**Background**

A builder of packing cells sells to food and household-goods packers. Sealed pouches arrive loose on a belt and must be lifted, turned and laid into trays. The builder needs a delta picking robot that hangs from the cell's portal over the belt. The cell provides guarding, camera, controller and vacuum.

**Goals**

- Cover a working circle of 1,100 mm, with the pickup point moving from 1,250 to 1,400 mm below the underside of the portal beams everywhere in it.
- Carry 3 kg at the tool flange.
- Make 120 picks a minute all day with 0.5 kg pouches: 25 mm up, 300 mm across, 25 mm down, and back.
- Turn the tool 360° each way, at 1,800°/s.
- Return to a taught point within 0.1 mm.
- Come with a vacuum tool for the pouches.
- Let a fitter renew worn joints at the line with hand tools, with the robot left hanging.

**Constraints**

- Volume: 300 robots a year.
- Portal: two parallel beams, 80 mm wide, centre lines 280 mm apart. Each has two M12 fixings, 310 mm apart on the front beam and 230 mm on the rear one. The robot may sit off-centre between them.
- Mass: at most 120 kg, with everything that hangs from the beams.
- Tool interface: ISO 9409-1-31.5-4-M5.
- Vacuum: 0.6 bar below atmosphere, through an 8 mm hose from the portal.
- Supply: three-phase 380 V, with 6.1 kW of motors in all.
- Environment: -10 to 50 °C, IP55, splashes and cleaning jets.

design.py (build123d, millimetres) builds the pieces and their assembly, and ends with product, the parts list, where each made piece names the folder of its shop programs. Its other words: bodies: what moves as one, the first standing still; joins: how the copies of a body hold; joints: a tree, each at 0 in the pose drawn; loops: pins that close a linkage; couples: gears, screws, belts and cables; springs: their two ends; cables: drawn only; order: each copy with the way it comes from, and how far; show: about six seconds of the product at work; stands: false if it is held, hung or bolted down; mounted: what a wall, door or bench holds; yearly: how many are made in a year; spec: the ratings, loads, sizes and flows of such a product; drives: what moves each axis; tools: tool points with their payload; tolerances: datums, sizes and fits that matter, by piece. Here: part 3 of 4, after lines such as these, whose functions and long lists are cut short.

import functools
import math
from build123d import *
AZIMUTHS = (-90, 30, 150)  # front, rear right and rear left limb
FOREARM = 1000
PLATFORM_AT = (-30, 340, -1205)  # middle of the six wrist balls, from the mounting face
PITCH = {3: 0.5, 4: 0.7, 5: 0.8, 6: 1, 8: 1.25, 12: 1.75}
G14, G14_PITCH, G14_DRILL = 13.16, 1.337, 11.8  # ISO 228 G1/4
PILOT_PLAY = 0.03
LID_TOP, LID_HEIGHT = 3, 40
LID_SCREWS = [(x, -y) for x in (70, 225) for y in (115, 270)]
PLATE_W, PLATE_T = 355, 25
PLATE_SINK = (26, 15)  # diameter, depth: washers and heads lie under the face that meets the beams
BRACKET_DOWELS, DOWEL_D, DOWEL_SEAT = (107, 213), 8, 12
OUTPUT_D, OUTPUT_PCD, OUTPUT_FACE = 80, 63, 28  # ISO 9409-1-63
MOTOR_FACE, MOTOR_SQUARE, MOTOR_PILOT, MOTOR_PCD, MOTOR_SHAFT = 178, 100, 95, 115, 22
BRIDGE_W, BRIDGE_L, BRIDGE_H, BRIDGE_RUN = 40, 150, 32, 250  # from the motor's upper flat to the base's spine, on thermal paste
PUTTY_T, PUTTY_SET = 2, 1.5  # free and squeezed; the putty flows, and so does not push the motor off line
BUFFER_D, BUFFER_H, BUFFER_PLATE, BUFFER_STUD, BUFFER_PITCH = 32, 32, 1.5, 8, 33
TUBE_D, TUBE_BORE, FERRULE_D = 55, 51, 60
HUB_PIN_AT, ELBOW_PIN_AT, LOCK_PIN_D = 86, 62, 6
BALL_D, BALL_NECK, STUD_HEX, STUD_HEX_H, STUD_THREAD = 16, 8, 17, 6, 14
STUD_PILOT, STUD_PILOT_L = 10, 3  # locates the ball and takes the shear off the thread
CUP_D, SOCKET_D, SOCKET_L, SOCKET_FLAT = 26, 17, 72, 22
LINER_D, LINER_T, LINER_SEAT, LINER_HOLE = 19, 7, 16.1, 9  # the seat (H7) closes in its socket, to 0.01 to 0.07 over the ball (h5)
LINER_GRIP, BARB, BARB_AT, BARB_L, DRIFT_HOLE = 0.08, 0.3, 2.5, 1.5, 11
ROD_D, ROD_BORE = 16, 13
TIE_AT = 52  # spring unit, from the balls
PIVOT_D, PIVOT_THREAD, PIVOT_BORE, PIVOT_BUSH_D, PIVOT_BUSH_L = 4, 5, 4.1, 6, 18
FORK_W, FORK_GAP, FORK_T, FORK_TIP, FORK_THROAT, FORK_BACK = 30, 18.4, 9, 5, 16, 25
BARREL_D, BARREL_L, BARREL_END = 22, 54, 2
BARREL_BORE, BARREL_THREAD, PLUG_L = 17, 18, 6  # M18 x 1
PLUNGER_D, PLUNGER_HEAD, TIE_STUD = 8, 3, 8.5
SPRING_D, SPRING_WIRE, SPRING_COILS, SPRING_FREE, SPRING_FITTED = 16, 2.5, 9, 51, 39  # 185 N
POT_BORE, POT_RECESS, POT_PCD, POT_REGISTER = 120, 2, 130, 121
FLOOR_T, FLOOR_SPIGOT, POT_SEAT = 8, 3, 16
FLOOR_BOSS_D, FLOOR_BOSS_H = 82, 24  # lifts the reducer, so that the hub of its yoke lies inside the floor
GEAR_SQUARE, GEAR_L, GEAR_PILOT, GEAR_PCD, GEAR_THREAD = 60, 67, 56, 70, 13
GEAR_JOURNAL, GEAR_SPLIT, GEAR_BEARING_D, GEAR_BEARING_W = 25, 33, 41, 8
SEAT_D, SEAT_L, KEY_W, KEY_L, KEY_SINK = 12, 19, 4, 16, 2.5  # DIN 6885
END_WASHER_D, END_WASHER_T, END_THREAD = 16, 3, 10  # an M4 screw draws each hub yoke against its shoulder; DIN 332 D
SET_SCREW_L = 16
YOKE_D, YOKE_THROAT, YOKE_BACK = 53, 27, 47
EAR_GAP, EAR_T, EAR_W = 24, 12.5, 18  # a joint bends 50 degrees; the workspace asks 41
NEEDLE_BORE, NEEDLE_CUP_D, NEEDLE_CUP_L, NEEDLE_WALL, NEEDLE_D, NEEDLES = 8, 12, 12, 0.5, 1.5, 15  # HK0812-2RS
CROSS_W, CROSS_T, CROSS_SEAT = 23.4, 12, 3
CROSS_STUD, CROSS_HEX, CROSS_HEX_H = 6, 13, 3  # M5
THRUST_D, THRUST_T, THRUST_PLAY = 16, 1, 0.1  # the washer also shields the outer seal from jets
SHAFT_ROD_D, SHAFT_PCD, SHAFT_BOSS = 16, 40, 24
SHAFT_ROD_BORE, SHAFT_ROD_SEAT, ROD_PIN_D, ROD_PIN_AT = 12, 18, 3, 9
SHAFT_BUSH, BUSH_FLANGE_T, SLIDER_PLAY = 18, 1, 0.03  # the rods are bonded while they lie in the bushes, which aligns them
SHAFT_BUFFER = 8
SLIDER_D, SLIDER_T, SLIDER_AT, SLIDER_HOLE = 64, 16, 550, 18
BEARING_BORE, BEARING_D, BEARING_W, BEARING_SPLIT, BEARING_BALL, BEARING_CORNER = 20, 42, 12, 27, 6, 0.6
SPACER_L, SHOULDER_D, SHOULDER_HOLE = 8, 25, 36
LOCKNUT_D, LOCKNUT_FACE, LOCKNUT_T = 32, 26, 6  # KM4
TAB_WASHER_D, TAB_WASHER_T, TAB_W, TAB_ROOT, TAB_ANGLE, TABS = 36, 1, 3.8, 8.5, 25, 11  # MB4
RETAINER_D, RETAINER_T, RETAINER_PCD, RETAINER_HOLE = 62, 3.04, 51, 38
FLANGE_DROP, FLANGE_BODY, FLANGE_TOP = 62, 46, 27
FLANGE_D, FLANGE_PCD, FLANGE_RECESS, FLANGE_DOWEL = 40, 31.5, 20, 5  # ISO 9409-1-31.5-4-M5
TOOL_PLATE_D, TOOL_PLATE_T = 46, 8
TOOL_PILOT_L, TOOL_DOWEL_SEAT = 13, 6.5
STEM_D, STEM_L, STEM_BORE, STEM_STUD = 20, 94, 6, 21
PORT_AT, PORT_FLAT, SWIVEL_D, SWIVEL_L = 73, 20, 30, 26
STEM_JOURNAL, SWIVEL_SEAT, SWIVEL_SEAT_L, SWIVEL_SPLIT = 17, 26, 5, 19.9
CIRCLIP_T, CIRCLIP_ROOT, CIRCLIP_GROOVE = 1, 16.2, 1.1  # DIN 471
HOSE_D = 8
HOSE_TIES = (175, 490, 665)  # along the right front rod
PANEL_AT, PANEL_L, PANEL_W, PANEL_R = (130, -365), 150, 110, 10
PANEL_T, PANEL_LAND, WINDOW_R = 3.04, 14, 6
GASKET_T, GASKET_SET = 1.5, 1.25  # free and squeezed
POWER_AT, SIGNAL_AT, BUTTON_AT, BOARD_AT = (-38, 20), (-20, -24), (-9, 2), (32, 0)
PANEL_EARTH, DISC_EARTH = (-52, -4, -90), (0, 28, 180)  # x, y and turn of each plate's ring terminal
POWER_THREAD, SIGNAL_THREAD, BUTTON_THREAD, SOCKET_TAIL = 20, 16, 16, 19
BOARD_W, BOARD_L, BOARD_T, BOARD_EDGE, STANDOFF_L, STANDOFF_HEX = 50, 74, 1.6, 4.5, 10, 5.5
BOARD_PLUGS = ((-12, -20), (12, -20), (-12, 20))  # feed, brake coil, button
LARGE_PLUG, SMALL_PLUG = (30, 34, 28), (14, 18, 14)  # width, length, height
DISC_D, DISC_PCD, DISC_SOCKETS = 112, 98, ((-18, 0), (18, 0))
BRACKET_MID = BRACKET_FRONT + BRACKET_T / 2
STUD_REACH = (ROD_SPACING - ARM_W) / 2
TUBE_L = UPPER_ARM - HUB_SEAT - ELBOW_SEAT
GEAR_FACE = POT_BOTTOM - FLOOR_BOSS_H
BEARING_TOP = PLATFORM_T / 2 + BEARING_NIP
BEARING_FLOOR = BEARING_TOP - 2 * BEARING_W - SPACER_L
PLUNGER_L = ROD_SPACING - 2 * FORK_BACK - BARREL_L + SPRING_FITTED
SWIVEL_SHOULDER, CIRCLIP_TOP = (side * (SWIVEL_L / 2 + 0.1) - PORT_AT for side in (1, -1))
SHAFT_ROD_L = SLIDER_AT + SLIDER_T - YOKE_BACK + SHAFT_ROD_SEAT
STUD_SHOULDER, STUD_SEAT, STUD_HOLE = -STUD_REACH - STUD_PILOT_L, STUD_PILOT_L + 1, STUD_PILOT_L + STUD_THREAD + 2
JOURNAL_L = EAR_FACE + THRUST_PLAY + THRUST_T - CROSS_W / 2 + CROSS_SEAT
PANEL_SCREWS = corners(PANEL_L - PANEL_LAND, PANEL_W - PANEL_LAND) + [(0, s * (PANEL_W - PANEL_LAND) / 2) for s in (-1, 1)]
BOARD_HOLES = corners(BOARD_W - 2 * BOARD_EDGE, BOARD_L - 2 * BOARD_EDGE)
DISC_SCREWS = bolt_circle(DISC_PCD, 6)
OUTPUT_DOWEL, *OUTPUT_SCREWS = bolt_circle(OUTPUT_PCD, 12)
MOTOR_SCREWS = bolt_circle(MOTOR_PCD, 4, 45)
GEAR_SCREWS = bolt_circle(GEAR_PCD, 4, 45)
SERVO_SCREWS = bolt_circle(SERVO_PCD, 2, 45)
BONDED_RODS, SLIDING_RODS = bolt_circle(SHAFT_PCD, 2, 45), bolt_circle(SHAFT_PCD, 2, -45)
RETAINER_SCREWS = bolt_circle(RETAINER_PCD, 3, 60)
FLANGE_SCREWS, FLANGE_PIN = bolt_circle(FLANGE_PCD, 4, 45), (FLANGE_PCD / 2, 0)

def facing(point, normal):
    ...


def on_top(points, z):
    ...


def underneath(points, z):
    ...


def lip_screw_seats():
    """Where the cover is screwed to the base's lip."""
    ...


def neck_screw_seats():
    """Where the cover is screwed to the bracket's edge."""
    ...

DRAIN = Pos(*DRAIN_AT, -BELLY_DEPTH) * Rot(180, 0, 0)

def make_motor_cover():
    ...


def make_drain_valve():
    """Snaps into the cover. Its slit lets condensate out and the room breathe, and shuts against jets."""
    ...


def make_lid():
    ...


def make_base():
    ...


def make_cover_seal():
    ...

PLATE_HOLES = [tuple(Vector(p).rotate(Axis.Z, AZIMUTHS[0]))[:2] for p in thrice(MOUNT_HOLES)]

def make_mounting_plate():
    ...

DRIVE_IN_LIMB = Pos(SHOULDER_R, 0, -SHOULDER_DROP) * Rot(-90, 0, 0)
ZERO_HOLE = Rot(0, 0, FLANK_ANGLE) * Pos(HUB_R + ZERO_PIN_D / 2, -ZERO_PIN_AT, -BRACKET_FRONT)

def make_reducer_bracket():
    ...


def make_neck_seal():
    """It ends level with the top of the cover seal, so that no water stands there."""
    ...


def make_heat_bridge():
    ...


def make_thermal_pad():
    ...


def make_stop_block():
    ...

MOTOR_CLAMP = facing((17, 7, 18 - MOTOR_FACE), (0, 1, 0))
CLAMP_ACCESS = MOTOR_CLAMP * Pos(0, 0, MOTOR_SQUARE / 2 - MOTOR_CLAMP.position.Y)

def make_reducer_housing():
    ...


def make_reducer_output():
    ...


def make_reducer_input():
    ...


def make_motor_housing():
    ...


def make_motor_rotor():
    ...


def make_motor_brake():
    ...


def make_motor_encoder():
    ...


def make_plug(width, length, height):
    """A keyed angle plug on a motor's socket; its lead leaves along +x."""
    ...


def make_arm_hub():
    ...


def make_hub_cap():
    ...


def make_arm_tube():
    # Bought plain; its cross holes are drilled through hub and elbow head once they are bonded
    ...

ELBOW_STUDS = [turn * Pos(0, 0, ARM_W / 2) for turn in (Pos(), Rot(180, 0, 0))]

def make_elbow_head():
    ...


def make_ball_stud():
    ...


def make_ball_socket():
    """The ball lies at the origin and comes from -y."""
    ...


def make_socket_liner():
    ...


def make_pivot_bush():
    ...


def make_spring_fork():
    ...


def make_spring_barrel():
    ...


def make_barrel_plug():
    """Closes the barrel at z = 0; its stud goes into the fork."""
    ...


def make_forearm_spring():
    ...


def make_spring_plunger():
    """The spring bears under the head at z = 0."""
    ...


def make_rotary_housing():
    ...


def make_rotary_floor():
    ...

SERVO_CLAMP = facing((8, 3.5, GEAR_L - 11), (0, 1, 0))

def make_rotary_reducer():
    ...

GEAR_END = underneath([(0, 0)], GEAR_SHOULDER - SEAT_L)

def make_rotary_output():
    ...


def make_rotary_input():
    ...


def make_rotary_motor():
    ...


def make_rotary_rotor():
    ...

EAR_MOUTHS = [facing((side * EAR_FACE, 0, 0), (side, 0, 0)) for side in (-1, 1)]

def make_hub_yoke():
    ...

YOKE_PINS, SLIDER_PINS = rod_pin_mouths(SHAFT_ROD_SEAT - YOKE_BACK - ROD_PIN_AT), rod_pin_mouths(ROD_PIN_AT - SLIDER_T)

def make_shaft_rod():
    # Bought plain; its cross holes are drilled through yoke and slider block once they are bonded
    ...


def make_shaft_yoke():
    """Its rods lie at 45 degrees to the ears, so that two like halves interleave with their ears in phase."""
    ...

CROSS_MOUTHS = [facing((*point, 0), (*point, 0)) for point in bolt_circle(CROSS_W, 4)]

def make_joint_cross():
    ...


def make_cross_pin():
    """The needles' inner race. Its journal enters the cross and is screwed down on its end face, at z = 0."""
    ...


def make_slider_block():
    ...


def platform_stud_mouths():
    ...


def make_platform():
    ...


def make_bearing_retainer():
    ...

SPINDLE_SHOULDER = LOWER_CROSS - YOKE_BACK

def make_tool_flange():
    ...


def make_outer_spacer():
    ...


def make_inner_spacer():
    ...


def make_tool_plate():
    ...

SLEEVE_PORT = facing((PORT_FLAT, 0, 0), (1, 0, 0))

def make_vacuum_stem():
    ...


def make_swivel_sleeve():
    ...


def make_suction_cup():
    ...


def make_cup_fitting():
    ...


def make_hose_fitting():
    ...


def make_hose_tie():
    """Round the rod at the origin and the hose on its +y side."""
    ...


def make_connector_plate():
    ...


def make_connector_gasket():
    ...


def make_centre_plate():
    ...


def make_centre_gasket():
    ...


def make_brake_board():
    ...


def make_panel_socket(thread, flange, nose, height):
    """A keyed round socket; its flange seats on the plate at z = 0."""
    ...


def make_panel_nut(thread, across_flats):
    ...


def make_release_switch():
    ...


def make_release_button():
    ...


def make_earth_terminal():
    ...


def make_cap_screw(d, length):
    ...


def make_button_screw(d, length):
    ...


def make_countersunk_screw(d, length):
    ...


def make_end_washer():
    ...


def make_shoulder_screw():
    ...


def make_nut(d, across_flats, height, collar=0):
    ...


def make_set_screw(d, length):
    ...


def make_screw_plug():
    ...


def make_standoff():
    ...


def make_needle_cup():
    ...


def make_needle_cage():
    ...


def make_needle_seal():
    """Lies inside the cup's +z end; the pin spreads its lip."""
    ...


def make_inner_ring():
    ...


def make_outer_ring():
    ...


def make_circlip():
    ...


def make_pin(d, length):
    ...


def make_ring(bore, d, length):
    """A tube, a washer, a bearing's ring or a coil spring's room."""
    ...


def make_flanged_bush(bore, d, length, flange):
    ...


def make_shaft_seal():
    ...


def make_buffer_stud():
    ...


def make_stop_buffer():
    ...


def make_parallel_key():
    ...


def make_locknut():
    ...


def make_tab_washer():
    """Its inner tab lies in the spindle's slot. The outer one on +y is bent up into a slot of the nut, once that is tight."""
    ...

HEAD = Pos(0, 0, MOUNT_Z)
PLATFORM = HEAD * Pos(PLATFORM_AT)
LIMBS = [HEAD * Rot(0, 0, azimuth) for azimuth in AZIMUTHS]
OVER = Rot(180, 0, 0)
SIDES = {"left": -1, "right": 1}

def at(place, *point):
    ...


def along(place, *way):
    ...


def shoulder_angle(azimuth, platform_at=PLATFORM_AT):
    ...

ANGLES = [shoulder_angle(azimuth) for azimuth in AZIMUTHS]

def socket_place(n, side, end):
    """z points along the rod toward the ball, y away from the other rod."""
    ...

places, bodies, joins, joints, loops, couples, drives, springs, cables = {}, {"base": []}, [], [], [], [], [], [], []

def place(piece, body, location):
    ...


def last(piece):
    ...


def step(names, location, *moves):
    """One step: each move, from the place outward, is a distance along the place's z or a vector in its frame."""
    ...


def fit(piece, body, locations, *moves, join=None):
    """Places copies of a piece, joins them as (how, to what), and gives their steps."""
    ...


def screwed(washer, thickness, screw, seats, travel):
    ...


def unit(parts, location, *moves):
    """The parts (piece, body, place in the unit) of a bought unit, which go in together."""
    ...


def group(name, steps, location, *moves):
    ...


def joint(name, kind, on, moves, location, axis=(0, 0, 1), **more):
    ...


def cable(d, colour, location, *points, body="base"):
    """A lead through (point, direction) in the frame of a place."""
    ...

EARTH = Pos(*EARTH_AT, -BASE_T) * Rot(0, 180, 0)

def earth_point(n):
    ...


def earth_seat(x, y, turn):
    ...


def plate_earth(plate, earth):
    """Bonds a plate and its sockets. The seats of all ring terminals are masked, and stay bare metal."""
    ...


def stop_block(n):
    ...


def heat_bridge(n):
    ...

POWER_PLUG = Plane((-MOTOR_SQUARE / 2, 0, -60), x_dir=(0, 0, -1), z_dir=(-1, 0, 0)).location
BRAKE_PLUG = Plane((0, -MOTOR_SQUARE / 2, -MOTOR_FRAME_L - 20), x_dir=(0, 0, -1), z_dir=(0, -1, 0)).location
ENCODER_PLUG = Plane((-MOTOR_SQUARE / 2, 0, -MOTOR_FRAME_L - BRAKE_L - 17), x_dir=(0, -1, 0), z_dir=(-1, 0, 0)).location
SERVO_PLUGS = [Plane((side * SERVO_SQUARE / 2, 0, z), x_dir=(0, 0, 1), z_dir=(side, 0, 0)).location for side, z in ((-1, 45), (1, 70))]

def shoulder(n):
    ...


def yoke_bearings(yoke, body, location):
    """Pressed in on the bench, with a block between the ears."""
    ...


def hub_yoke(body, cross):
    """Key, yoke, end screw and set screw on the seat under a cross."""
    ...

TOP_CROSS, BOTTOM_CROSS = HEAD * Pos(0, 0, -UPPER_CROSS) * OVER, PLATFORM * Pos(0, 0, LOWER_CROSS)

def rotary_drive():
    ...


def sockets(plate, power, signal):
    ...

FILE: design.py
def centre_plate():
    plate = LIMBS[0] * Pos(0, 0, GASKET_SET)
    steps = fit("Centre gasket", "base", LIMBS[0], 20) + group("centre plate", fit("Centre plate", "base", plate) + plate_earth(plate, DISC_EARTH) + sockets(plate, *DISC_SOCKETS), plate, 40)
    return steps + fit("Plate screw", "base", plate * on_top(DISC_SCREWS, PANEL_T), 20)


def lobe(n):
    """Lid and connector plate of one lobe."""
    limb = LIMBS[n - 1]
    plate = limb * Pos(*PANEL_AT, GASKET_SET)
    switch, board = plate * Pos(*BUTTON_AT, PANEL_T), plate * Pos(BOARD_AT) * OVER
    steps = fit("Connector plate", "base", plate) + screwed("Standoff washer", 0.5, "Standoff screw", board * underneath(BOARD_HOLES, -PANEL_T), 15)
    steps += fit("Standoff", "base", board * on_top(BOARD_HOLES, 0), 15) + plate_earth(plate, PANEL_EARTH) + sockets(plate, POWER_AT, SIGNAL_AT)
    steps += unit([("Brake release switch", "base", Pos()), ("Brake release button", f"button {n}", Pos())], switch, 45)
    joint(f"brake release {n}", "slide", "base", f"button {n}", switch, (0, 0, -1), range=[0, 2.5])
    steps += fit("Switch nut", "base", plate * Pos(BUTTON_AT), -40) + fit("Brake board", "base", board * Pos(0, 0, STANDOFF_L), 40)
    steps += fit("Board screw", "base", board * on_top(BOARD_HOLES, STANDOFF_L + BOARD_T), 15)
    return [*fit("Lid", "base", limb, 60), *fit("Lid screw", "base", limb * on_top(LID_SCREWS, -LID_TOP), 20),
            *fit("Connector gasket", "base", limb * Pos(PANEL_AT), 20), *group(f"connector plate {n}", steps, plate, 60),
            *fit("Plate screw", "base", plate * on_top(PANEL_SCREWS, PANEL_T), 20)]


def cover(n):
    steps = fit("Motor cover", "base", LIMBS[n - 1], -300) + screwed("Cover washer", 0.8, "Cover screw", LIMBS[n - 1] * (lip_screw_seats() + neck_screw_seats()), 20)
    return steps + fit("Drain valve", "base", LIMBS[n - 1] * DRAIN, 15, join=("snap", "Motor cover"))


def mounting():
    return fit("Mounting plate", "base", HEAD, 60) + screwed("Mounting washer", 2.5, "Mounting screw", HEAD * on_top(PLATE_HOLES, PLATE_T - PLATE_SINK[1]), 60)


def platform():
    plate, top = PLATFORM * Rot(0, 0, AZIMUTHS[0]), BEARING_TOP
    bearing = [("Spindle bearing outer ring", "platform", Pos()), ("Spindle bearing inner ring", "tool", Pos())]
    steps = fit("Platform", "platform", plate) + fit("Ball stud", "platform", [plate * mouth * Pos(0, 0, STUD_REACH) for mouth in platform_stud_mouths()], 20)
    steps += unit(bearing, PLATFORM * Pos(0, 0, BEARING_FLOOR), 45)
    for spacer, body in (("Outer spacer", "platform"), ("Inner spacer", "tool")):
        steps += fit(spacer, body, PLATFORM * Pos(0, 0, BEARING_FLOOR + BEARING_W), 40)
    steps += unit(bearing, PLATFORM * Pos(0, 0, top - BEARING_W), 25)
    steps += fit("Bearing retainer", "platform", plate * Pos(0, 0, top), 20) + fit("Retainer screw", "platform", plate * on_top(RETAINER_SCREWS, top + RETAINER_T), 20)
    steps += fit("Tool flange", "tool", PLATFORM, -80) + fit("Tab washer", "tool", PLATFORM * Pos(0, 0, top), 40)
    steps += fit("Spindle locknut", "tool", PLATFORM * Pos(0, 0, top + TAB_WASHER_T), 40)
    joint("wrist", "ball", "left rod 1", "platform", socket_place(1, -1, 1), (0, 1, 0))
    joint("spindle", "hinge", "platform", "tool", PLATFORM)
    return group("platform", steps + hub_yoke("tool", BOTTOM_CROSS), socket_place(1, -1, 1), (0, -12, 0), 150)


def rod(n, hand):
    body, ends = f"{hand} rod {n}", [socket_place(n, SIDES[hand], end) for end in (0, 1)]
    steps = fit("Forearm tube", body, ends[0] * Pos(0, 0, -SOCKET_L) * OVER)
    for end in ends:
        steps += fit("Ball socket", body, end, 40, join=("glue", "Forearm tube"))
        steps += fit("Socket liner", body, end * Rot(-90, 0, 0), -20, join=("snap", "Ball socket"))  # pressed in until its barb catches
        steps += fit("Pivot bush", body, end * facing((0, 0, -TIE_AT), (1, 0, 0)), -25, join=("press", "Ball socket"))
    # Open cups, kept on their balls by the spring units alone; they swing about 40 degrees to each side
    joint(f"{hand} elbow {n}", "ball", f"upper arm {n}", body, ends[0], (0, 1, 0))
    if (n, hand) != (1, "left"):
        loops.append({"between": [body, "platform"], "type": "ball", "at": ends[1].position, "axis": along(ends[1], 0, 0, 1)})
    return steps


def fork_place(n, side, end):
    pivot = socket_place(n, side, end) * Pos(0, 0, -TIE_AT)
    return Plane(pivot.position, x_dir=along(socket_place(n, 1, 0), 1, 0, 0), z_dir=along(LIMBS[n - 1], 0, -side, 0)).location


def pivot_screw(body, fork):
    """A shoulder screw, slid through fork and bush by hand."""
    head, nut = (fork * facing((side * FORK_W / 2, 0, 0), (side, 0, 0)) for side in (-1, 1))
    return fit("Pivot screw", body, head, 40) + fit("Pivot nut", body, nut, 10)


def forearm(n):
    """The left rod takes both spring units; the right rod then comes into their forks and gets its pivots."""
    # A fitter joins the pair on the bench and opens it over the balls with spreading pliers, and takes it off so too
    left, open_forks = rod(n, "left"), []
    for end, where in enumerate(("elbow", "wrist")):
        near, far, barrel, plunger = fork_place(n, -1, end), fork_place(n, 1, end), f"{where} barrel {n}", f"{where} plunger {n}"
        mouth, head = near * Pos(0, 0, FORK_BACK + BARREL_END), far * Pos(0, 0, FORK_BACK + PLUNGER_L)
        steps = fit("Spring barrel", barrel, mouth) + fit("Forearm spring", barrel, head * OVER, -60) + fit("Spring plunger", plunger, head, 80)
        steps += fit("Spring fork", plunger, far, -20)  # a pin spanner in the open barrel pushes the plunger through and holds it
        open_forks.append((plunger, far))
        steps += fit("Barrel plug", barrel, mouth, -20) + fit("Spring fork", barrel, near, -20)
        left += group(f"{where} spring unit {n}", steps, near, 30) + pivot_screw(barrel, near)
        joint(f"{where} fork {n}", "hinge", f"left rod {n}", barrel, near, (1, 0, 0))
        joint(f"{where} spring {n}", "slide", barrel, plunger, head, (0, 0, -1), range=[0, 10])
        loops.extend({"between": [plunger, f"right rod {n}"], "at": at(far, side * PIVOT_BUSH_L / 2, 0, 0), "axis": along(far, 1, 0, 0)} for side in (-1, 1))  # both ends of the bush
        springs.append({"copy": last("Forearm spring"), "from": [barrel, at(head, 0, 0, -SPRING_FITTED)], "to": [plunger, head.position]})
    outward = (150, 0, 0)
    steps = group(f"left rod {n}", left, socket_place(n, 1, 0), (0, -12, 0), outward) + (platform() if n == 1 else [])
    steps += group(f"right rod {n}", rod(n, "right"), socket_place(n, 1, 0), (0, 16, 0), outward)
    return steps + [s for fork in open_forks for s in pivot_screw(*fork)]


def cross_pins(body, yoke):
    """Each slides through its needle bearing and screws into the cross."""
    steps = []
    for side, mouth in zip((-1, 1), EAR_MOUTHS):
        for piece, z in (("Thrust washer", THRUST_PLAY), ("Cross pin", THRUST_PLAY + THRUST_T - JOURNAL_L)):
            steps += step([place(piece, body, yoke * mouth * Pos(0, 0, z))], yoke, (side * 35, 0, 0), 120)
    return steps


def shaft_buffers(body, seats, on):
    return fit("Shaft buffer", body, seats, 15, join=("glue", on))


def shaft_yoke(body, half, *moves):
    return group(f"yoke of {body}", yoke_bearings("Shaft yoke", body, half) + shaft_buffers(body, half * underneath(BONDED_RODS, -YOKE_BACK), "Shaft yoke"), half, *moves)


def slider(body, half, *moves):
    block = half * Pos(0, 0, -SLIDER_AT)
    steps = fit("Slider block", body, block) + fit("Slider bush", body, block * on_top(SLIDING_RODS, 0), 25, join=("press", "Slider block"))
    return group(f"slider of {body}", steps + shaft_buffers(body, block * on_top(BONDED_RODS, 0), "Slider block"), half, *moves)

def telescopic_shaft():
    line = TOP_CROSS.position - BOTTOM_CROSS.position
    pins = line.cross(Vector(1, 0, 0))
    upper, lower = (Plane(cross.position, x_dir=pins, z_dir=line * way).location for cross, way in ((TOP_CROSS, 1), (BOTTOM_CROSS, -1)))
    rods = on_top(BONDED_RODS, -SLIDER_AT - SLIDER_T)
    steps = shaft_yoke("upper shaft", upper) + fit("Shaft rod", "upper shaft", upper * rods, -30) + slider("lower shaft", lower, 260) + slider("upper shaft", upper, -40)
    steps += fit("Shaft rod", "lower shaft", lower * rods, 260) + shaft_yoke("lower shaft", lower, 30)
    for k, (body, half) in enumerate((("upper shaft", upper), ("lower shaft", lower))):
        for end, mouths in ((f"Shaft yoke-{1 + k}", half * YOKE_PINS), (f"Slider block-{2 - k}", half * Pos(0, 0, -SLIDER_AT) * SLIDER_PINS)):
            for number, mouth in enumerate(mouths, 1 + 2 * k):
                steps += fit("Rod pin", body, mouth * Pos(0, 0, -0.5) * OVER, -30)
                joins.extend([[f"Shaft rod-{number}", end, "glue"], [last("Rod pin"), end, "glue"]])
    for body, half in (("upper cross", upper), ("lower cross", lower)):
        steps += fit("Joint cross", body, Plane(half.position, x_dir=pins, z_dir=pins.cross(Vector(1 if half is lower else -1, 0, 0))).location, 30)
        steps += cross_pins(body, half)
    joint("upper cross", "hinge", "rotary output", "upper cross", TOP_CROSS, (1, 0, 0))
    joint("shaft swing", "hinge", "upper cross", "upper shaft", upper, (1, 0, 0))
    shortest, longest = SLIDER_AT + SLIDER_T + SHAFT_BUFFER + YOKE_BACK, 2 * SLIDER_AT - BUSH_FLANGE_T - SHAFT_BUFFER
    # The workspace asks 643 to 1,066 between the crosses, and the buffers meet at 621 and 1,091. No shaft of two halves reaches
    # the 533 and 1,173 of three arms at the same end of their swing, so the controller limits its length and bend, in jogging too.
    joint("shaft slide", "slide", "upper shaft", "lower shaft", upper * Pos(0, 0, -line.length / 2), (0, 0, -1), range=[shortest - line.length, longest - line.length])
    joint("lower cross", "hinge", "lower shaft", "lower cross", lower, (1, 0, 0))
    loops.extend({"between": ["lower cross", "tool"], "at": at(BOTTOM_CROSS, side * (EAR_GAP + EAR_T) / 2, 0, 0), "axis": (1, 0, 0)} for side in (-1, 1))  # a pin in each ear
    return group("telescopic shaft", steps, HEAD, (0, 150, 0), -110, (0, 450, 0)) + cross_pins("upper cross", TOP_CROSS) + cross_pins("lower cross", BOTTOM_CROSS)


FLANGE = PLATFORM * Pos(0, 0, -FLANGE_DROP)
STEM = FLANGE * Pos(0, 0, -TOOL_PLATE_T)
CUP, SWIVEL = STEM * Pos(0, 0, -STEM_L), STEM * Pos(0, 0, -PORT_AT)
PORT = SWIVEL * SLEEVE_PORT


def swivel():
    steps = fit("Swivel sleeve", "swivel", SWIVEL)
    for end in (SWIVEL, SWIVEL * OVER):
        steps += unit([("Swivel bearing outer ring", "swivel", Pos()), ("Swivel bearing inner ring", "tool", Pos())], end * Pos(0, 0, SWIVEL_L / 2 - SWIVEL_SEAT_L), 15)
        joins.append([last("Swivel bearing outer ring"), last("Swivel sleeve"), "press"])
    return group("swivel", steps, SWIVEL, -45)


def vacuum_tool():
    steps = fit("Tool dowel", "tool", FLANGE * Pos(*FLANGE_PIN, -6), -20) + fit("Tool plate", "tool", FLANGE, -20)
    steps += fit("Tool screw", "tool", STEM * underneath(FLANGE_SCREWS, 0), 25) + fit("Vacuum stem", "tool", STEM, -30)
    steps += swivel() + fit("Swivel circlip", "tool", STEM * Pos(0, 0, CIRCLIP_TOP - CIRCLIP_T), -20)
    joint("hose swivel", "hinge", "tool", "swivel", SWIVEL)  # the hose keeps the sleeve facing it while the tool turns
    steps += unit([("Cup fitting", "tool", Pos()), ("Suction cup", "tool", Pos())], CUP, -20) + fit("Hose fitting", "swivel", PORT, 20)
    ties = [place("Hose tie", "right rod 1", socket_place(1, 1, 0) * Pos(0, 0, -run)) for run in HOSE_TIES]
    joins.extend([tie, "Forearm tube-2", "tie"] for tie in ties)
    return steps + [{"put": ties, "in_place": "tied"}]


def each_limb(part):
    return [s for n in (1, 2, 3) for s in part(n)]


order = [*fit("Base", "base", LIMBS[0]), *each_limb(earth_point), *each_limb(stop_block), *each_limb(heat_bridge), *rotary_drive(), *each_limb(shoulder), *each_limb(lobe), *centre_plate(),
         *each_limb(cover), *mounting(), *each_limb(forearm), *telescopic_shaft(), *vacuum_tool()]


# ---------------------------------------------------------------- cables
# The cabinet (3 x 380 V, 10 kVA) holds the servo drives, the 24 V supply, the encoder batteries and the stop circuit.
# Its stop buttons and door switches work a two-channel relay: the drives brake to rest, the brakes close, and the torque goes off
# (stop category 1). Its breakers and each drive's I2t limit guard leads and motors against overload.
# At 150 picks a minute a shoulder loses 85 W, most of it through heat bridge, base and mounting plate into the portal, and runs 27 to 34 K
# over the room; a thermistor in each winding has the controller slow the cycle before the motor gets too hot.
#   rail               source                        load                     lead
#   3 x 400 V, 18 A    shoulder drive 1, 2, 3        2 kW motor, 6 A rated    power socket U V W PE, 4 x 2.5 mm2
#   3 x 230 V, 3 A     drive 4                       100 W motor, 1 A rated   centre power socket U V W PE, 4 x 0.5 mm2
#   24 V, 0.8 A        each drive's brake output     brake coil, 30 ohm       power socket A B, board J1, J2, 2 x 0.5 mm2
#   24 V, 0.8 A        24 V supply, in set-up only   the same coil, by hand   power socket C, board J1, fuse, button on J3
#   5 V and 3.6 V      each drive's encoder input    encoder, thermistor      encoder socket, 4 screened pairs
#   earth              cabinet's earth bar           base and socket plates   power socket PE, 2.5 mm2, ring terminals
def outlet(plug, size):
    return tuple(at(plug, size[1], 0, size[2] / 2)), tuple(along(plug, -1, 0, 0))


def bonding_lead(frame, pin, earth):
    """From a power socket's PE contact to its plate's ring terminal"""
    seat = Pos(0, 0, -PANEL_T) * earth_seat(*earth)
    cable(3.5, "yellow", frame, ((*pin, -SOCKET_TAIL), (0, 0, -1)), (tuple(at(seat, 0, -30, 20)), (0, 0, 1)), (tuple(at(seat, 0, -17, 2.6)), tuple(along(seat, 0, 1, 0))))


def lobe_leads(limb):
    """From the connector plate through the base's window to motor, brake, encoder and earth point"""
    plate = Pos(*PANEL_AT, GASKET_SET + PANEL_T)
    motor, earth = (plate.inverse() * p for p in (DRIVE_IN_LIMB * Pos(0, 0, -MOTOR_FACE), EARTH))
    feed, coil, button = ((BOARD_AT[0] + x, BOARD_AT[1] - y, -PANEL_T - STANDOFF_L - BOARD_T) for x, y in BOARD_PLUGS)
    (x, y), down, up, frame = POWER_AT, (0, 0, -1), (0, 0, 1), limb * plate
    cable(10, "orange", frame, ((x - 2, y - 2, -SOCKET_TAIL), down), ((x, y - 2, -90), down), outlet(motor * POWER_PLUG, LARGE_PLUG))
    cable(6, "green", frame, ((*SIGNAL_AT, -SOCKET_TAIL), down), outlet(motor * ENCODER_PLUG, SMALL_PLUG))
    cable(4, "grey", frame, ((x + 5.5, y - 1, -SOCKET_TAIL), down), (((x + feed[0]) / 2 + 3, y, -45), (1, 0, 0)), (feed, up))
    cable(4, "grey", frame, (coil, down), ((coil[0] - 6, coil[1] - 28, -46), (0, -1, -0.4)), ((coil[0] - 12, coil[1] - 56, -72), down), outlet(motor * BRAKE_PLUG, SMALL_PLUG))
    for side, colour in ((-1, "red"), (1, "black")):
        cable(1.6, colour, frame, ((BUTTON_AT[0] + 4 * side, BUTTON_AT[1], -33), down), (((BUTTON_AT[0] + button[0]) / 2, (BUTTON_AT[1] + button[1]) / 2, 3 * side - 50), (1, -0.8, 0)), ((button[0] - 1.25 * side, *button[1:]), up))
    cable(3.5, "yellow", frame, ((x + 1, y + 5.5, -SOCKET_TAIL), down), (tuple(at(earth, -15, -38, 6)), (-1, 0, 0)), (tuple(at(earth, 0, -17, 2.6)), (0, 1, 0)))
    bonding_lead(frame, (x + 4, y - 6), PANEL_EARTH)


def rotary_leads():
    """Each hangs in a loop beside the motor, so that the centre plate lifts off or the floor drops before a plug is pulled"""
    servo, down, up = Pos(0, 0, GEAR_L - GEAR_FACE), (0, 0, -1), (0, 0, 1)
    for side, point, plug, colour in zip((-1, 1), DISC_SOCKETS, SERVO_PLUGS, ("orange", "green")):
        end = outlet(servo * plug, SMALL_PLUG)
        x, _, z = end[0]
        loop = [((-10 * side, 42 * side, -85), down), ((-10 * side, 42 * side, -135), down), ((8.5 * side, 42 * side, -154), (side, 0, 0)),
                ((x, 42 * side, -135), up), ((x, 42 * side, z), up), ((x, 21 * side, z + 21), (0, -side, 0))]
        cable(6, colour, LIMBS[0], ((*point, GASKET_SET + PANEL_T - SOCKET_TAIL), down), *loop, end)
    bonding_lead(LIMBS[0] * Pos(0, 0, GASKET_SET + PANEL_T), (DISC_SOCKETS[0][0] + 2, -5.5), DISC_EARTH)


def vacuum_hose():
    """From the ejector on the frame, in a free bow to the right front rod, along it, and in a loop to the tool."""
    # The bow stands out in front of the head, so that it is still slack with the front arm right down
    bow = [((-170, -305, 125), (0.3, 0, -1)), ((-80, -400, -10), (1, -1, -0.95)), ((46, -480, -168), (0.45, 0, -1)), ((106, -425, -333), (0, 0.4, -1))]
    rod, beside = socket_place(1, 1, 0), (ROD_D + HOSE_D) / 2 + 0.2
    # The hose is fastened only at the frame, the ties and the fitting; the other points shape its free bows
    through = [["base", at(HEAD, *point), way] for point, way in bow[:3]] + [["upper arm 1", at(HEAD, *bow[3][0]), bow[3][1]]]
    through += [["right rod 1", at(rod, 0, beside, -run), along(rod, 0, 0, -1)] for run in HOSE_TIES]
    through += [["platform", at(PLATFORM, 135, -60, -15), (0, 0.5, -1)], ["swivel", at(PORT, 0, 0, 21), along(PORT, 0, 0, -1)]]
    cables.append({"d": HOSE_D, "finish": "#2828b4 plastic", "through": through})


for each in LIMBS:
    lobe_leads(each)
rotary_leads()
vacuum_hose()


def move_to(x, y, lift, turn, seconds):
    swings = {f"shoulder {k + 1}": round(shoulder_angle(azimuth, (x, y, PLATFORM_AT[2] + lift)) - ANGLES[k], 1) for k, azimuth in enumerate(AZIMUTHS)}
    return {"move": {**swings, "axis 4": turn, "hose swivel": -turn}, "seconds": seconds}


def visit(x, y, turn):
    """Across, down to pick or to place, and up again."""
    return [move_to(x, y, 160, turn, 0.8), move_to(x, y, 10, turn, 0.35), move_to(x, y, 160, turn, 0.35)]


def copies(piece, shape):
    return [location * shape for location in places[piece]]


if __name__ == "__main__":
    assembly = Compound(children=[
        *copies("Base", make_base()),  # Base
        *copies("Mounting plate", make_mounting_plate()),  # Mounting plate
        *copies("Lid", make_lid()),  # Lid
        *copies("Motor cover", make_motor_cover()),  # Motor cover
        *copies("Cover seal", make_cover_seal()),  # Cover seal
        *copies("Reducer bracket", make_reducer_bracket()),  # Reducer bracket
        *copies("Stop block", make_stop_block()),  # Stop block
        *copies("Arm hub", make_arm_hub()),  # Arm hub
        *copies("Hub cap", make_hub_cap()),  # Hub cap
        *copies("Elbow head", make_elbow_head()),  # Elbow head
        *copies("Ball stud", make_ball_stud()),  # Ball stud
        *copies("Ball socket", make_ball_socket()),  # Ball socket
        *copies("Socket liner", make_socket_liner()),  # Socket liner
        *copies("Pivot bush", make_pivot_bush()),  # Pivot bush
        *copies("Spring fork", make_spring_fork()),  # Spring fork
        *copies("Spring barrel", make_spring_barrel()),  # Spring barrel
        *copies("Barrel plug", make_barrel_plug()),  # Barrel plug
        *copies("Spring plunger", make_spring_plunger()),  # Spring plunger
        *copies("Rotary housing", make_rotary_housing()),  # Rotary housing
        *copies("Rotary floor", make_rotary_floor()),  # Rotary floor
        *copies("Hub yoke", make_hub_yoke()),  # Hub yoke
        *copies("Shaft yoke", make_shaft_yoke()),  # Shaft yoke
        *copies("Joint cross", make_joint_cross()),  # Joint cross
        *copies("Cross pin", make_cross_pin()),  # Cross pin
        *copies("Slider block", make_slider_block()),  # Slider block
        *copies("Platform", make_platform()),  # Platform
        *copies("Bearing retainer", make_bearing_retainer()),  # Bearing retainer
        *copies("Tool flange", make_tool_flange()),  # Tool flange
        *copies("Outer spacer", make_outer_spacer()),  # Outer spacer
        *copies("Tool plate", make_tool_plate()),  # Tool plate
        *copies("Vacuum stem", make_vacuum_stem()),  # Vacuum stem
        *copies("Swivel sleeve", make_swivel_sleeve()),  # Swivel sleeve
        *copies("Connector plate", make_connector_plate()),  # Connector plate
        *copies("Connector gasket", make_connector_gasket()),  # Connector gasket
        *copies("Centre plate", make_centre_plate()),  # Centre plate
        *copies("Centre gasket", make_centre_gasket()),  # Centre gasket
        *copies("Brake board", make_brake_board()),  # Brake board
        *copies("Forearm spring", make_forearm_spring()),  # Forearm spring
        *copies("Heat bridge", make_heat_bridge()),  # Heat bridge
        *copies("Inner spacer", make_inner_spacer()),  # Inner spacer
        *copies("Reducer housing", make_reducer_housing()),  # Reducer housing
        *copies("Reducer output", make_reducer_output()),  # Reducer output
        *copies("Reducer input", make_reducer_input()),  # Reducer input
        *copies("Reducer bearing outer ring", make_ring(90.1, 100, 10)),  # Reducer bearing outer ring
        *copies("Reducer bearing inner ring", make_ring(OUTPUT_D - PILOT_PLAY, 90, 10)),  # Reducer bearing inner ring
        *copies("Motor housing", make_motor_housing()),  # Motor housing
        *copies("Motor stator", make_ring(53, 90, 109)),  # Motor stator
        *copies("Motor rotor", make_motor_rotor()),  # Motor rotor
        *copies("Motor brake", make_motor_brake()),  # Motor brake
        *copies("Motor encoder", make_motor_encoder()),  # Motor encoder
        *copies("Motor bearing outer ring", make_ring(34.1, 52, 15)),  # Motor bearing outer ring
        *copies("Motor bearing inner ring", make_ring(25, 34, 15)),  # Motor bearing inner ring
        *copies("Motor power plug", make_plug(*LARGE_PLUG)),  # Motor power plug
        *copies("Motor signal plug", make_plug(*SMALL_PLUG)),  # Motor signal plug
        *copies("Rotary motor plug", make_plug(*SMALL_PLUG)),  # Rotary motor plug
        *copies("Access plug", make_screw_plug()),  # Access plug
        *copies("Arm seal", make_shaft_seal()),  # Arm seal
        *copies("Neck seal", make_neck_seal()),  # Neck seal
        *copies("Drain valve", make_drain_valve()),  # Drain valve
        *copies("Thermal pad", make_thermal_pad()),  # Thermal pad
        *copies("Buffer stud", make_buffer_stud()),  # Buffer stud
        *copies("Stop buffer", make_stop_buffer()),  # Stop buffer
        *copies("Rotary reducer", make_rotary_reducer()),  # Rotary reducer
        *copies("Rotary output", make_rotary_output()),  # Rotary output
        *copies("Rotary input", make_rotary_input()),  # Rotary input
        *copies("Rotary bearing outer ring", make_ring(GEAR_SPLIT + 0.1, GEAR_BEARING_D, GEAR_BEARING_W)),  # Rotary bearing outer ring
        *copies("Rotary bearing inner ring", make_ring(GEAR_JOURNAL, GEAR_SPLIT, GEAR_BEARING_W)),  # Rotary bearing inner ring
        *copies("Rotary motor", make_rotary_motor()),  # Rotary motor
        *copies("Rotary rotor", make_rotary_rotor()),  # Rotary rotor
        *copies("Arm tube", make_arm_tube()),  # Arm tube
        *copies("Forearm tube", make_ring(ROD_BORE, ROD_D, FOREARM - 2 * SOCKET_L)),  # Forearm tube
        *copies("Shaft rod", make_shaft_rod()),  # Shaft rod
        *copies("Shaft buffer", make_ring(SHAFT_ROD_D + 0.2, SHAFT_BOSS, SHAFT_BUFFER)),  # Shaft buffer
        *copies("Cross bearing cup", make_needle_cup()),  # Cross bearing cup
        *copies("Cross bearing needles", make_needle_cage()),  # Cross bearing needles
        *copies("Cross bearing seal", make_needle_seal()),  # Cross bearing seal
        *copies("Thrust washer", make_ring(NEEDLE_BORE + 0.6, THRUST_D, THRUST_T)),  # Thrust washer
        *copies("Slider bush", make_flanged_bush(SHAFT_ROD_D, SHAFT_BUSH, SLIDER_T, SHAFT_BOSS)),  # Slider bush
        *copies("Spindle bearing outer ring", make_outer_ring()),  # Spindle bearing outer ring
        *copies("Spindle bearing inner ring", make_inner_ring()),  # Spindle bearing inner ring
        *copies("Spindle locknut", make_locknut()),  # Spindle locknut
        *copies("Tab washer", make_tab_washer()),  # Tab washer
        *copies("Yoke key", make_parallel_key()),  # Yoke key
        *copies("Cup fitting", make_cup_fitting()),  # Cup fitting
        *copies("Suction cup", make_suction_cup()),  # Suction cup
        *copies("Swivel bearing outer ring", make_ring(SWIVEL_SPLIT + 0.1, SWIVEL_SEAT, SWIVEL_SEAT_L)),  # Swivel bearing outer ring
        *copies("Swivel bearing inner ring", make_ring(STEM_JOURNAL, SWIVEL_SPLIT, SWIVEL_SEAT_L)),  # Swivel bearing inner ring
        *copies("Swivel circlip", make_circlip()),  # Swivel circlip
        *copies("Hose fitting", make_hose_fitting()),  # Hose fitting
        *copies("Hose tie", make_hose_tie()),  # Hose tie
        *copies("Power socket", make_panel_socket(POWER_THREAD, 26, 23, 20)),  # Power socket
        *copies("Power socket nut", make_panel_nut(POWER_THREAD, 24)),  # Power socket nut
        *copies("Encoder socket", make_panel_socket(SIGNAL_THREAD, 20, 12, 14)),  # Encoder socket
        *copies("Encoder socket nut", make_panel_nut(SIGNAL_THREAD, 19)),  # Encoder socket nut
        *copies("Brake release switch", make_release_switch()),  # Brake release switch
        *copies("Brake release button", make_release_button()),  # Brake release button
        *copies("Switch nut", make_panel_nut(BUTTON_THREAD, 18)),  # Switch nut
        *copies("Earth terminal", make_earth_terminal()),  # Earth terminal
        *copies("Standoff", make_standoff()),  # Standoff
        *copies("Standoff washer", make_ring(3.2, 7, 0.5)),  # Standoff washer
        *copies("Cover washer", make_ring(4.3, 9, 0.8)),  # Cover washer
        *copies("Earth washer", make_ring(4.3, 9, 0.5)),  # Earth washer
        *copies("Mounting washer", make_ring(13, 24, 2.5)),  # Mounting washer
        *copies("Mounting screw", make_cap_screw(12, 30)),  # Mounting screw
        *copies("Bracket screw", make_cap_screw(8, 40)),  # Bracket screw
        *copies("Stop block screw", make_cap_screw(8, 40)),  # Stop block screw
        *copies("Bridge screw", make_cap_screw(8, 40)),  # Bridge screw
        *copies("Motor screw", make_cap_screw(8, 25)),  # Motor screw
        *copies("Clamp screw", make_cap_screw(6, 20)),  # Clamp screw
        *copies("Rotary clamp screw", make_cap_screw(3, 10)),  # Rotary clamp screw
        *copies("Hub screw", make_cap_screw(6, 20)),  # Hub screw
        *copies("Reducer screw", make_cap_screw(5, 20)),  # Reducer screw
        *copies("Rotary reducer screw", make_cap_screw(5, 35)),  # Rotary reducer screw
        *copies("Housing screw", make_cap_screw(4, 30)),  # Housing screw
        *copies("Rotary motor screw", make_cap_screw(4, 12)),  # Rotary motor screw
        *copies("Plate screw", make_cap_screw(4, 12)),  # Plate screw
        *copies("Tool screw", make_button_screw(5, 16)),  # Tool screw
        *copies("Floor screw", make_button_screw(4, 16)),  # Floor screw
        *copies("Cover screw", make_button_screw(4, 10)),  # Cover screw
        *copies("Lid screw", make_button_screw(4, 10)),  # Lid screw
        *copies("Retainer screw", make_button_screw(4, 10)),  # Retainer screw
        *copies("Earth screw", make_button_screw(4, 10)),  # Earth screw
        *copies("Clip screw", make_button_screw(4, 6)),  # Clip screw
        *copies("Hub cap screw", make_button_screw(3, 8)),  # Hub cap screw
        *copies("Standoff screw", make_button_screw(3, 8)),  # Standoff screw
        *copies("Board screw", make_button_screw(3, 6)),  # Board screw
        *copies("Yoke set screw", make_set_screw(5, SET_SCREW_L)),  # Yoke set screw
        *copies("Yoke end washer", make_end_washer()),  # Yoke end washer
        *copies("Yoke end screw", make_countersunk_screw(4, 12)),  # Yoke end screw
        *copies("Bracket dowel", make_pin(DOWEL_D, 2 * DOWEL_SEAT)),  # Bracket dowel
        *copies("Hub dowel", make_pin(6, 14)),  # Hub dowel
        *copies("Tool dowel", make_pin(FLANGE_DOWEL, 12)),  # Tool dowel
        *copies("Lock pin", make_pin(LOCK_PIN_D, 60)),  # Lock pin
        *copies("Rod pin", make_pin(ROD_PIN_D, 22)),  # Rod pin
        *copies("Pivot screw", make_shoulder_screw()),  # Pivot screw
        *copies("Pivot nut", make_nut(3, 5.5, 2.4, 1.6)),  # Pivot nut
        *copies("Earth nut", make_nut(4, 7, 3.2)),  # Earth nut
    ])


# ---------------------------------------------------------------- product
def made(folder, material, finish, **more):
    return {"folder": folder, "material": material, "finish": finish, **more}


def bought(name, material=None, finish=None, grams=None, **more):
    return {word: value for word, value in dict(bought=name, material=material, finish=finish, grams=grams, **more).items() if value}


def nut_threads(mouths, d, depth, pitch=None):
    return [{"male": False, "d": d, "pitch": pitch or PITCH[d], "from": mouth.position, "to": at(mouth, 0, 0, -depth)} for mouth in mouths]


def bolt_thread(d, z, length, pitch=None):
    return [{"male": True, "d": d, "pitch": pitch or PITCH[d], "from": [0, 0, z], "to": [0, 0, z + length]}]


def stud_threads(mouths):
    return nut_threads([mouth * Pos(0, 0, -STUD_SEAT) for mouth in mouths], 8, STUD_HOLE - STUD_SEAT)


def sized(size, *points, **more):
    return [{"at": list(point), "size": size, **more} for point in points]


def placed(band, *points):
    return [{"at": list(point), "place": band} for point in points]


def within(mouths, depth=2):
    return [at(mouth, 0, 0, -depth) for mouth in mouths]


LINER_LANDS = (BARB_AT - 1, BARB_AT + BARB_L + 1)  # on each side of the barb
FITS = {
    "Reducer bracket": sized("H7", (0, 0, -BRACKET_MID)) + sized("H7", *within([ZERO_HOLE]), position=0.05),
    "Arm hub": sized("H7", (0, 0, -OUTPUT_FACE - 1)),
    "Elbow head": sized("H7", *within(ELBOW_STUDS), position=0.05) + placed(0.03, *[at(mouth, 7, 0, 0) for mouth in ELBOW_STUDS]),
    "Ball stud": sized("js7", ((STUD_PILOT - PILOT_PLAY) / 2, 0, STUD_SHOULDER + 1)) + sized("h5", (0, 0, 0), d=BALL_D, ra=0.2),
    "Ball socket": sized("H6", *[(0, z, 0) for z in LINER_LANDS]),
    "Socket liner": sized("js7", *[((LINER_D + LINER_GRIP) / 2, 0, z) for z in LINER_LANDS]) + sized("H7", (0, 0, 0), d=LINER_SEAT),
    "Rotary housing": sized("H8", (0, 0, 2)),
    "Rotary floor": sized("H7", (0, 0, FLOOR_BOSS_H - 2)) + sized("js8", (POT_REGISTER / 2 - 0.04, 0, FLOOR_T + 1)),
    "Hub yoke": sized("H7", (0, 0, 2 - YOKE_BACK)) + sized("JS6", *within(EAR_MOUTHS)) + placed(0.03, *[at(mouth, 0, 8, 0) for mouth in EAR_MOUTHS]),
    "Shaft yoke": sized("JS6", *within(EAR_MOUTHS)) + placed(0.03, *[at(mouth, 0, 8, 0) for mouth in EAR_MOUTHS]),
    "Joint cross": sized("H7", *within(CROSS_MOUTHS), position=0.03) + placed(0.03, *[at(mouth, 3.3, 0, -CROSS_SEAT) for mouth in CROSS_MOUTHS]),
    "Cross pin": sized("h5", (NEEDLE_BORE / 2, 0, JOURNAL_L / 2), ra=0.2) + placed(0.02, (5.5, 0, JOURNAL_L)),
    "Slider block": sized("H7", *within(on_top(SLIDING_RODS, 0)), position=0.03),
    "Platform": sized("H7", (0, 0, 0)) + placed(0.03, (SHOULDER_HOLE / 2 + 1, 0, BEARING_FLOOR)) + sized("H7", *within(platform_stud_mouths()), position=0.1),
    "Tool flange": sized("H7", (0, 0, 2 - FLANGE_DROP)) + sized("js6", (BEARING_BORE / 2, 0, 0), (SEAT_D / 2 - 0.01, 0, SPINDLE_SHOULDER + 2), ra=0.8),
    "Outer spacer": placed(0.03, (SHOULDER_HOLE / 2 + 1, 0, SPACER_L)),
    "Inner spacer": placed(0.02, (SHOULDER_D / 2 - 1, 0, SPACER_L)),
    "Tool plate": sized("js7", ((FLANGE_RECESS - PILOT_PLAY) / 2, 0, 2)),
    "Vacuum stem": sized("h6", *[(STEM_JOURNAL / 2, 0, z) for z in (SWIVEL_SHOULDER - 2, CIRCLIP_TOP + 2)], ra=0.8),
    "Swivel sleeve": sized("H7", (0, 0, 0)) + sized("JS6", *[(0, 0, side * (SWIVEL_L / 2 - 2)) for side in (-1, 1)], position=0.03),
}
AL6061, AL7075, SHEET, ACETAL = "aluminium 6061-T6", "aluminium 7075-T6", "aluminium 5052-H32", "acetal (POM)"
CARBON, BUSH = "carbon fibre composite", "acetal (POM) with solid lubricant"
BLACK, BRIGHT = "black anodised", "anodised aluminium"
REDUCER = "planetary reducer 20:1, two helical stages, flange output, frame 110, 270 N m"
MOTOR = "AC servo motor 400 V 2 kW, 6.37 N m, 3000 rpm, with 24 V brake 8 N m, winding thermistor and absolute encoder"
GEAR = "planetary reducer 10:1, frame 60, keyed shaft 12, 12 N m, crossed roller output bearing, 8 kN axial static"
SERVO = "AC servo motor 230 V 100 W, 0.32 N m, 3000 rpm, with winding thermistor and absolute encoder"
BUFFER = "cellular polyurethane stop buffer 32 x 32, M6 x 8 stud"
NEEDLE = "sealed drawn cup needle bearing HK0812-2RS, 8 x 12 x 12, food-grade grease"
SUCTION = "bellows suction cup 60 mm, 2.5 folds, silicone, G1/4 male, 95 N"
POWER = "circular power connector M23, 8 pins, panel, 630 V, 30 A, IP67"
SIGNAL = "circular encoder connector M12 A, 8 pins, male, panel, 30 V, 2 A, IP67"
SWITCH = "panel push button 16 mm, momentary, flush, 3 A"

product = {
    "name": "Delta picking robot",
    "yearly": 300,
    "pieces": {
        "Base": made("base", "aluminium A356", "black paint"),
        "Mounting plate": made("mounting_plate", AL6061, "white paint"),
        "Lid": made("lid", "ABS", "#c81e32 plastic"),
        "Motor cover": made("motor_cover", "ABS", "white plastic"),
        "Cover seal": made("cover_seal", "foam", "black rubber"),  # soft EPDM
        "Reducer bracket": made("reducer_bracket", AL6061, BLACK),
        "Stop block": made("stop_block", AL6061, BRIGHT),
        "Arm hub": made("arm_hub", AL6061, BLACK),
        "Hub cap": made("hub_cap", SHEET, BRIGHT),
        "Elbow head": made("elbow_head", AL6061, BLACK, threads=stud_threads(ELBOW_STUDS)),
        "Ball stud": made("ball_stud", "stainless steel 420", "stainless steel", threads=bolt_thread(8, STUD_SHOULDER, -STUD_THREAD)),
        "Ball socket": made("ball_socket", AL7075, BLACK),
        "Socket liner": made("socket_liner", ACETAL, "white plastic"),  # the bearing grade, filled with PTFE
        "Pivot bush": made("pivot_bush", ACETAL, "white plastic"),
        "Spring fork": made("spring_fork", AL7075, BLACK, threads=nut_threads([Pos(0, 0, FORK_BACK)], 5, FORK_BACK - FORK_THROAT)),
        "Spring barrel": made("spring_barrel", AL6061, BLACK, threads=nut_threads([OVER], BARREL_THREAD, PLUG_L + 1.5, 1)),
        "Barrel plug": made("barrel_plug", AL7075, BLACK, threads=bolt_thread(BARREL_THREAD, 0, PLUG_L, 1) + bolt_thread(5, -BARREL_END, -TIE_STUD)),
        "Spring plunger": made("spring_plunger", "stainless steel 303", "stainless steel", threads=bolt_thread(5, -PLUNGER_L, -TIE_STUD)),
        "Rotary housing": made("rotary_housing", AL6061, "#b4141e paint"),
        "Rotary floor": made("rotary_floor", AL6061, "#b4141e paint"),
        "Hub yoke": made("hub_yoke", AL7075, BRIGHT),
        "Shaft yoke": made("shaft_yoke", AL7075, BRIGHT),
        "Joint cross": made("joint_cross", "stainless steel 303", "stainless steel", threads=nut_threads([mouth * Pos(0, 0, -CROSS_SEAT) for mouth in CROSS_MOUTHS], 5, CROSS_W / 2 - CROSS_SEAT)),
        "Cross pin": made("cross_pin", "stainless steel 420", "stainless steel", threads=bolt_thread(5, 0, -CROSS_STUD)),
        "Slider block": made("slider_block", AL6061, BLACK),
        "Platform": made("platform", AL7075, BLACK, threads=stud_threads(platform_stud_mouths())),
        "Bearing retainer": made("bearing_retainer", SHEET, BLACK),
        "Tool flange": made("tool_flange", AL7075, BRIGHT),
        "Outer spacer": made("outer_spacer", AL7075, BRIGHT),
        "Tool plate": made("tool_plate", AL6061, BLACK, threads=nut_threads([Pos(0, 0, TOOL_PILOT_L)], 12, TOOL_PLATE_T + TOOL_PILOT_L)),
        "Vacuum stem": made("vacuum_stem", "stainless steel 303", "stainless steel", threads=bolt_thread(12, 0, STEM_STUD)),
        "Swivel sleeve": made("swivel_sleeve", AL6061, BLACK),
        "Connector plate": made("connector_plate", SHEET, BRIGHT),
        "Connector gasket": made("connector_gasket", "rubber EPDM", "black rubber"),
        "Centre plate": made("centre_plate", SHEET, BRIGHT),
        "Centre gasket": made("centre_gasket", "rubber EPDM", "black rubber"),
        "Brake board": made("brake_board", "FR4", "green plastic"),
        "Forearm spring": made("forearm_spring", "stainless steel 304", "stainless steel"),
        "Heat bridge": made("heat_bridge", AL6061, "aluminium"),
        "Inner spacer": made("inner_spacer", AL7075, "aluminium"),
        "Reducer housing": bought(REDUCER, "steel", "steel", 3700, threads=nut_threads(underneath(MOTOR_SCREWS, -MOTOR_FACE), 8, 18) + nut_threads([CLAMP_ACCESS], 12, 16, 1.5)),
        "Reducer output": bought(REDUCER, "steel", "steel", 2100, threads=nut_threads(on_top(OUTPUT_SCREWS, -OUTPUT_FACE), 6, 12)),
        "Reducer input": bought(REDUCER, "steel", "steel", 450, threads=nut_threads([MOTOR_CLAMP * Pos(0, 0, -7.75)], 6, 17)),
        "Reducer bearing outer ring": bought(REDUCER, "steel", "steel", 90),
        "Reducer bearing inner ring": bought(REDUCER, "steel", "steel", 80),
        "Motor housing": bought(MOTOR, "aluminium", "black paint", 1350),
        "Motor stator": bought(MOTOR, "steel", "copper", 3000),
        "Motor rotor": bought(MOTOR, "steel", "steel", 1900),
        "Motor brake": bought(MOTOR, "steel", "black paint", 1100),
        "Motor encoder": bought(MOTOR, "aluminium", "dark grey paint", 250),
        "Motor bearing outer ring": bought(MOTOR, "steel", "steel", 85),
        "Motor bearing inner ring": bought(MOTOR, "steel", "steel", 45),
        "Motor power plug": bought(MOTOR, "zinc", "nickel", 90),
        "Motor signal plug": bought(MOTOR, "pa66", "black plastic", 6),
        "Rotary motor plug": bought(SERVO, "pa66", "black plastic", 6),
        "Access plug": bought("screw plug DIN 908 M12 x 1.5", "steel", "zinc steel", 13, threads=bolt_thread(12, 0, -12, 1.5)),
        "Arm seal": bought("radial shaft seal DIN 3760 A 80 x 110 x 10, NBR", "rubber NBR", "black rubber", 70),
        "Neck seal": bought("self-adhesive EPDM foam strip 5 x 5, soft", "foam", "black rubber", 2),
        "Drain valve": bought("snap-in drain and breather valve, hole 8, wall 3, silicone", "silicone rubber", "white plastic", 0.4),
        "Thermal pad": bought(f"self-adhesive thermal putty pad {BRIDGE_L} x {BRIDGE_W} x {PUTTY_T}, 6 W/mK", "silicone rubber", "grey plastic", 36),
        "Buffer stud": bought(BUFFER, "steel", "zinc steel", 11, threads=bolt_thread(6, 0, -BUFFER_STUD)),
        "Stop buffer": bought(BUFFER, "polyurethane rubber", "light grey plastic", 14),

        "Rotary reducer": bought(GEAR, "aluminium", "aluminium", 450, threads=nut_threads(underneath(GEAR_SCREWS, 0), 5, GEAR_THREAD) + nut_threads(on_top(SERVO_SCREWS, GEAR_L), 4, 10)),
        "Rotary output": bought(GEAR, "steel", "steel", 220, threads=nut_threads(GEAR_END, 4, END_THREAD)),
        "Rotary bearing outer ring": bought(GEAR, "steel", "steel", 28),
        "Rotary bearing inner ring": bought(GEAR, "steel", "steel", 22),
        "Rotary input": bought(GEAR, "steel", "steel", 55, threads=nut_threads([SERVO_CLAMP * Pos(0, 0, -4)], 3, 9)),
        "Rotary motor": bought(SERVO, "aluminium", "black paint", 400),
        "Rotary rotor": bought(SERVO, "steel", "steel", 110),
        "Arm tube": bought(f"carbon fibre tube {TUBE_D} x {TUBE_BORE} x {TUBE_L}", CARBON, "#3a3a40 plastic", 151),
        "Forearm tube": bought(f"high-modulus carbon fibre tube {ROD_D} x {ROD_BORE} x {FOREARM - 2 * SOCKET_L}", CARBON, "black plastic", 91),
        "Shaft rod": bought(f"ground high-modulus carbon fibre tube {SHAFT_ROD_D} x {SHAFT_ROD_BORE} x {SHAFT_ROD_L}, plies half lengthwise, half at 45 degrees", CARBON, "black plastic", 75),
        "Shaft buffer": bought("polyurethane buffer ring 16 x 24 x 8, 90 Shore A", "polyurethane rubber", "black rubber", 2.4),
        "Cross bearing cup": bought(NEEDLE, "case-hardened sheet steel", "bright steel", 1.9),
        "Cross bearing needles": bought(NEEDLE, "bearing steel 100Cr6 needles in a steel cage", "bright steel", 1.22),
        "Cross bearing seal": bought(NEEDLE, "rubber NBR", "black rubber", 0.09),
        "Thrust washer": bought("plain thrust washer 8.6 x 16 x 1, plastic", BUSH, "dark grey plastic", 0.2),
        "Slider bush": bought("flanged plain bush 16 x 18 x 17, flange 24, plastic, low clearance", BUSH, "#d8d4c0 plastic", 1.6),
        "Spindle bearing outer ring": bought("BEARING 6004"),
        "Spindle bearing inner ring": bought("BEARING 6004"),
        "Spindle locknut": bought("bearing nut DIN 981 KM4, M20 x 1", "stainless steel", "stainless steel", 19, threads=nut_threads([Pos(0, 0, LOCKNUT_T)], BEARING_BORE, LOCKNUT_T, 1)),
        "Tab washer": bought("tab washer DIN 5406 MB4", "stainless steel", "stainless steel", 3.5),
        "Yoke key": bought("parallel key DIN 6885 A 4 x 4 x 16", "steel C45", "steel", 1.9),
        "Cup fitting": bought(SUCTION, "brass", "nickel", 25, threads=bolt_thread(G14, 0, 9.5, G14_PITCH)),
        "Suction cup": bought(SUCTION, "silicone rubber", "#d2f03c plastic", 20.5, flexible=True),
        "Swivel bearing outer ring": bought("BEARING 6803"),
        "Swivel bearing inner ring": bought("BEARING 6803"),
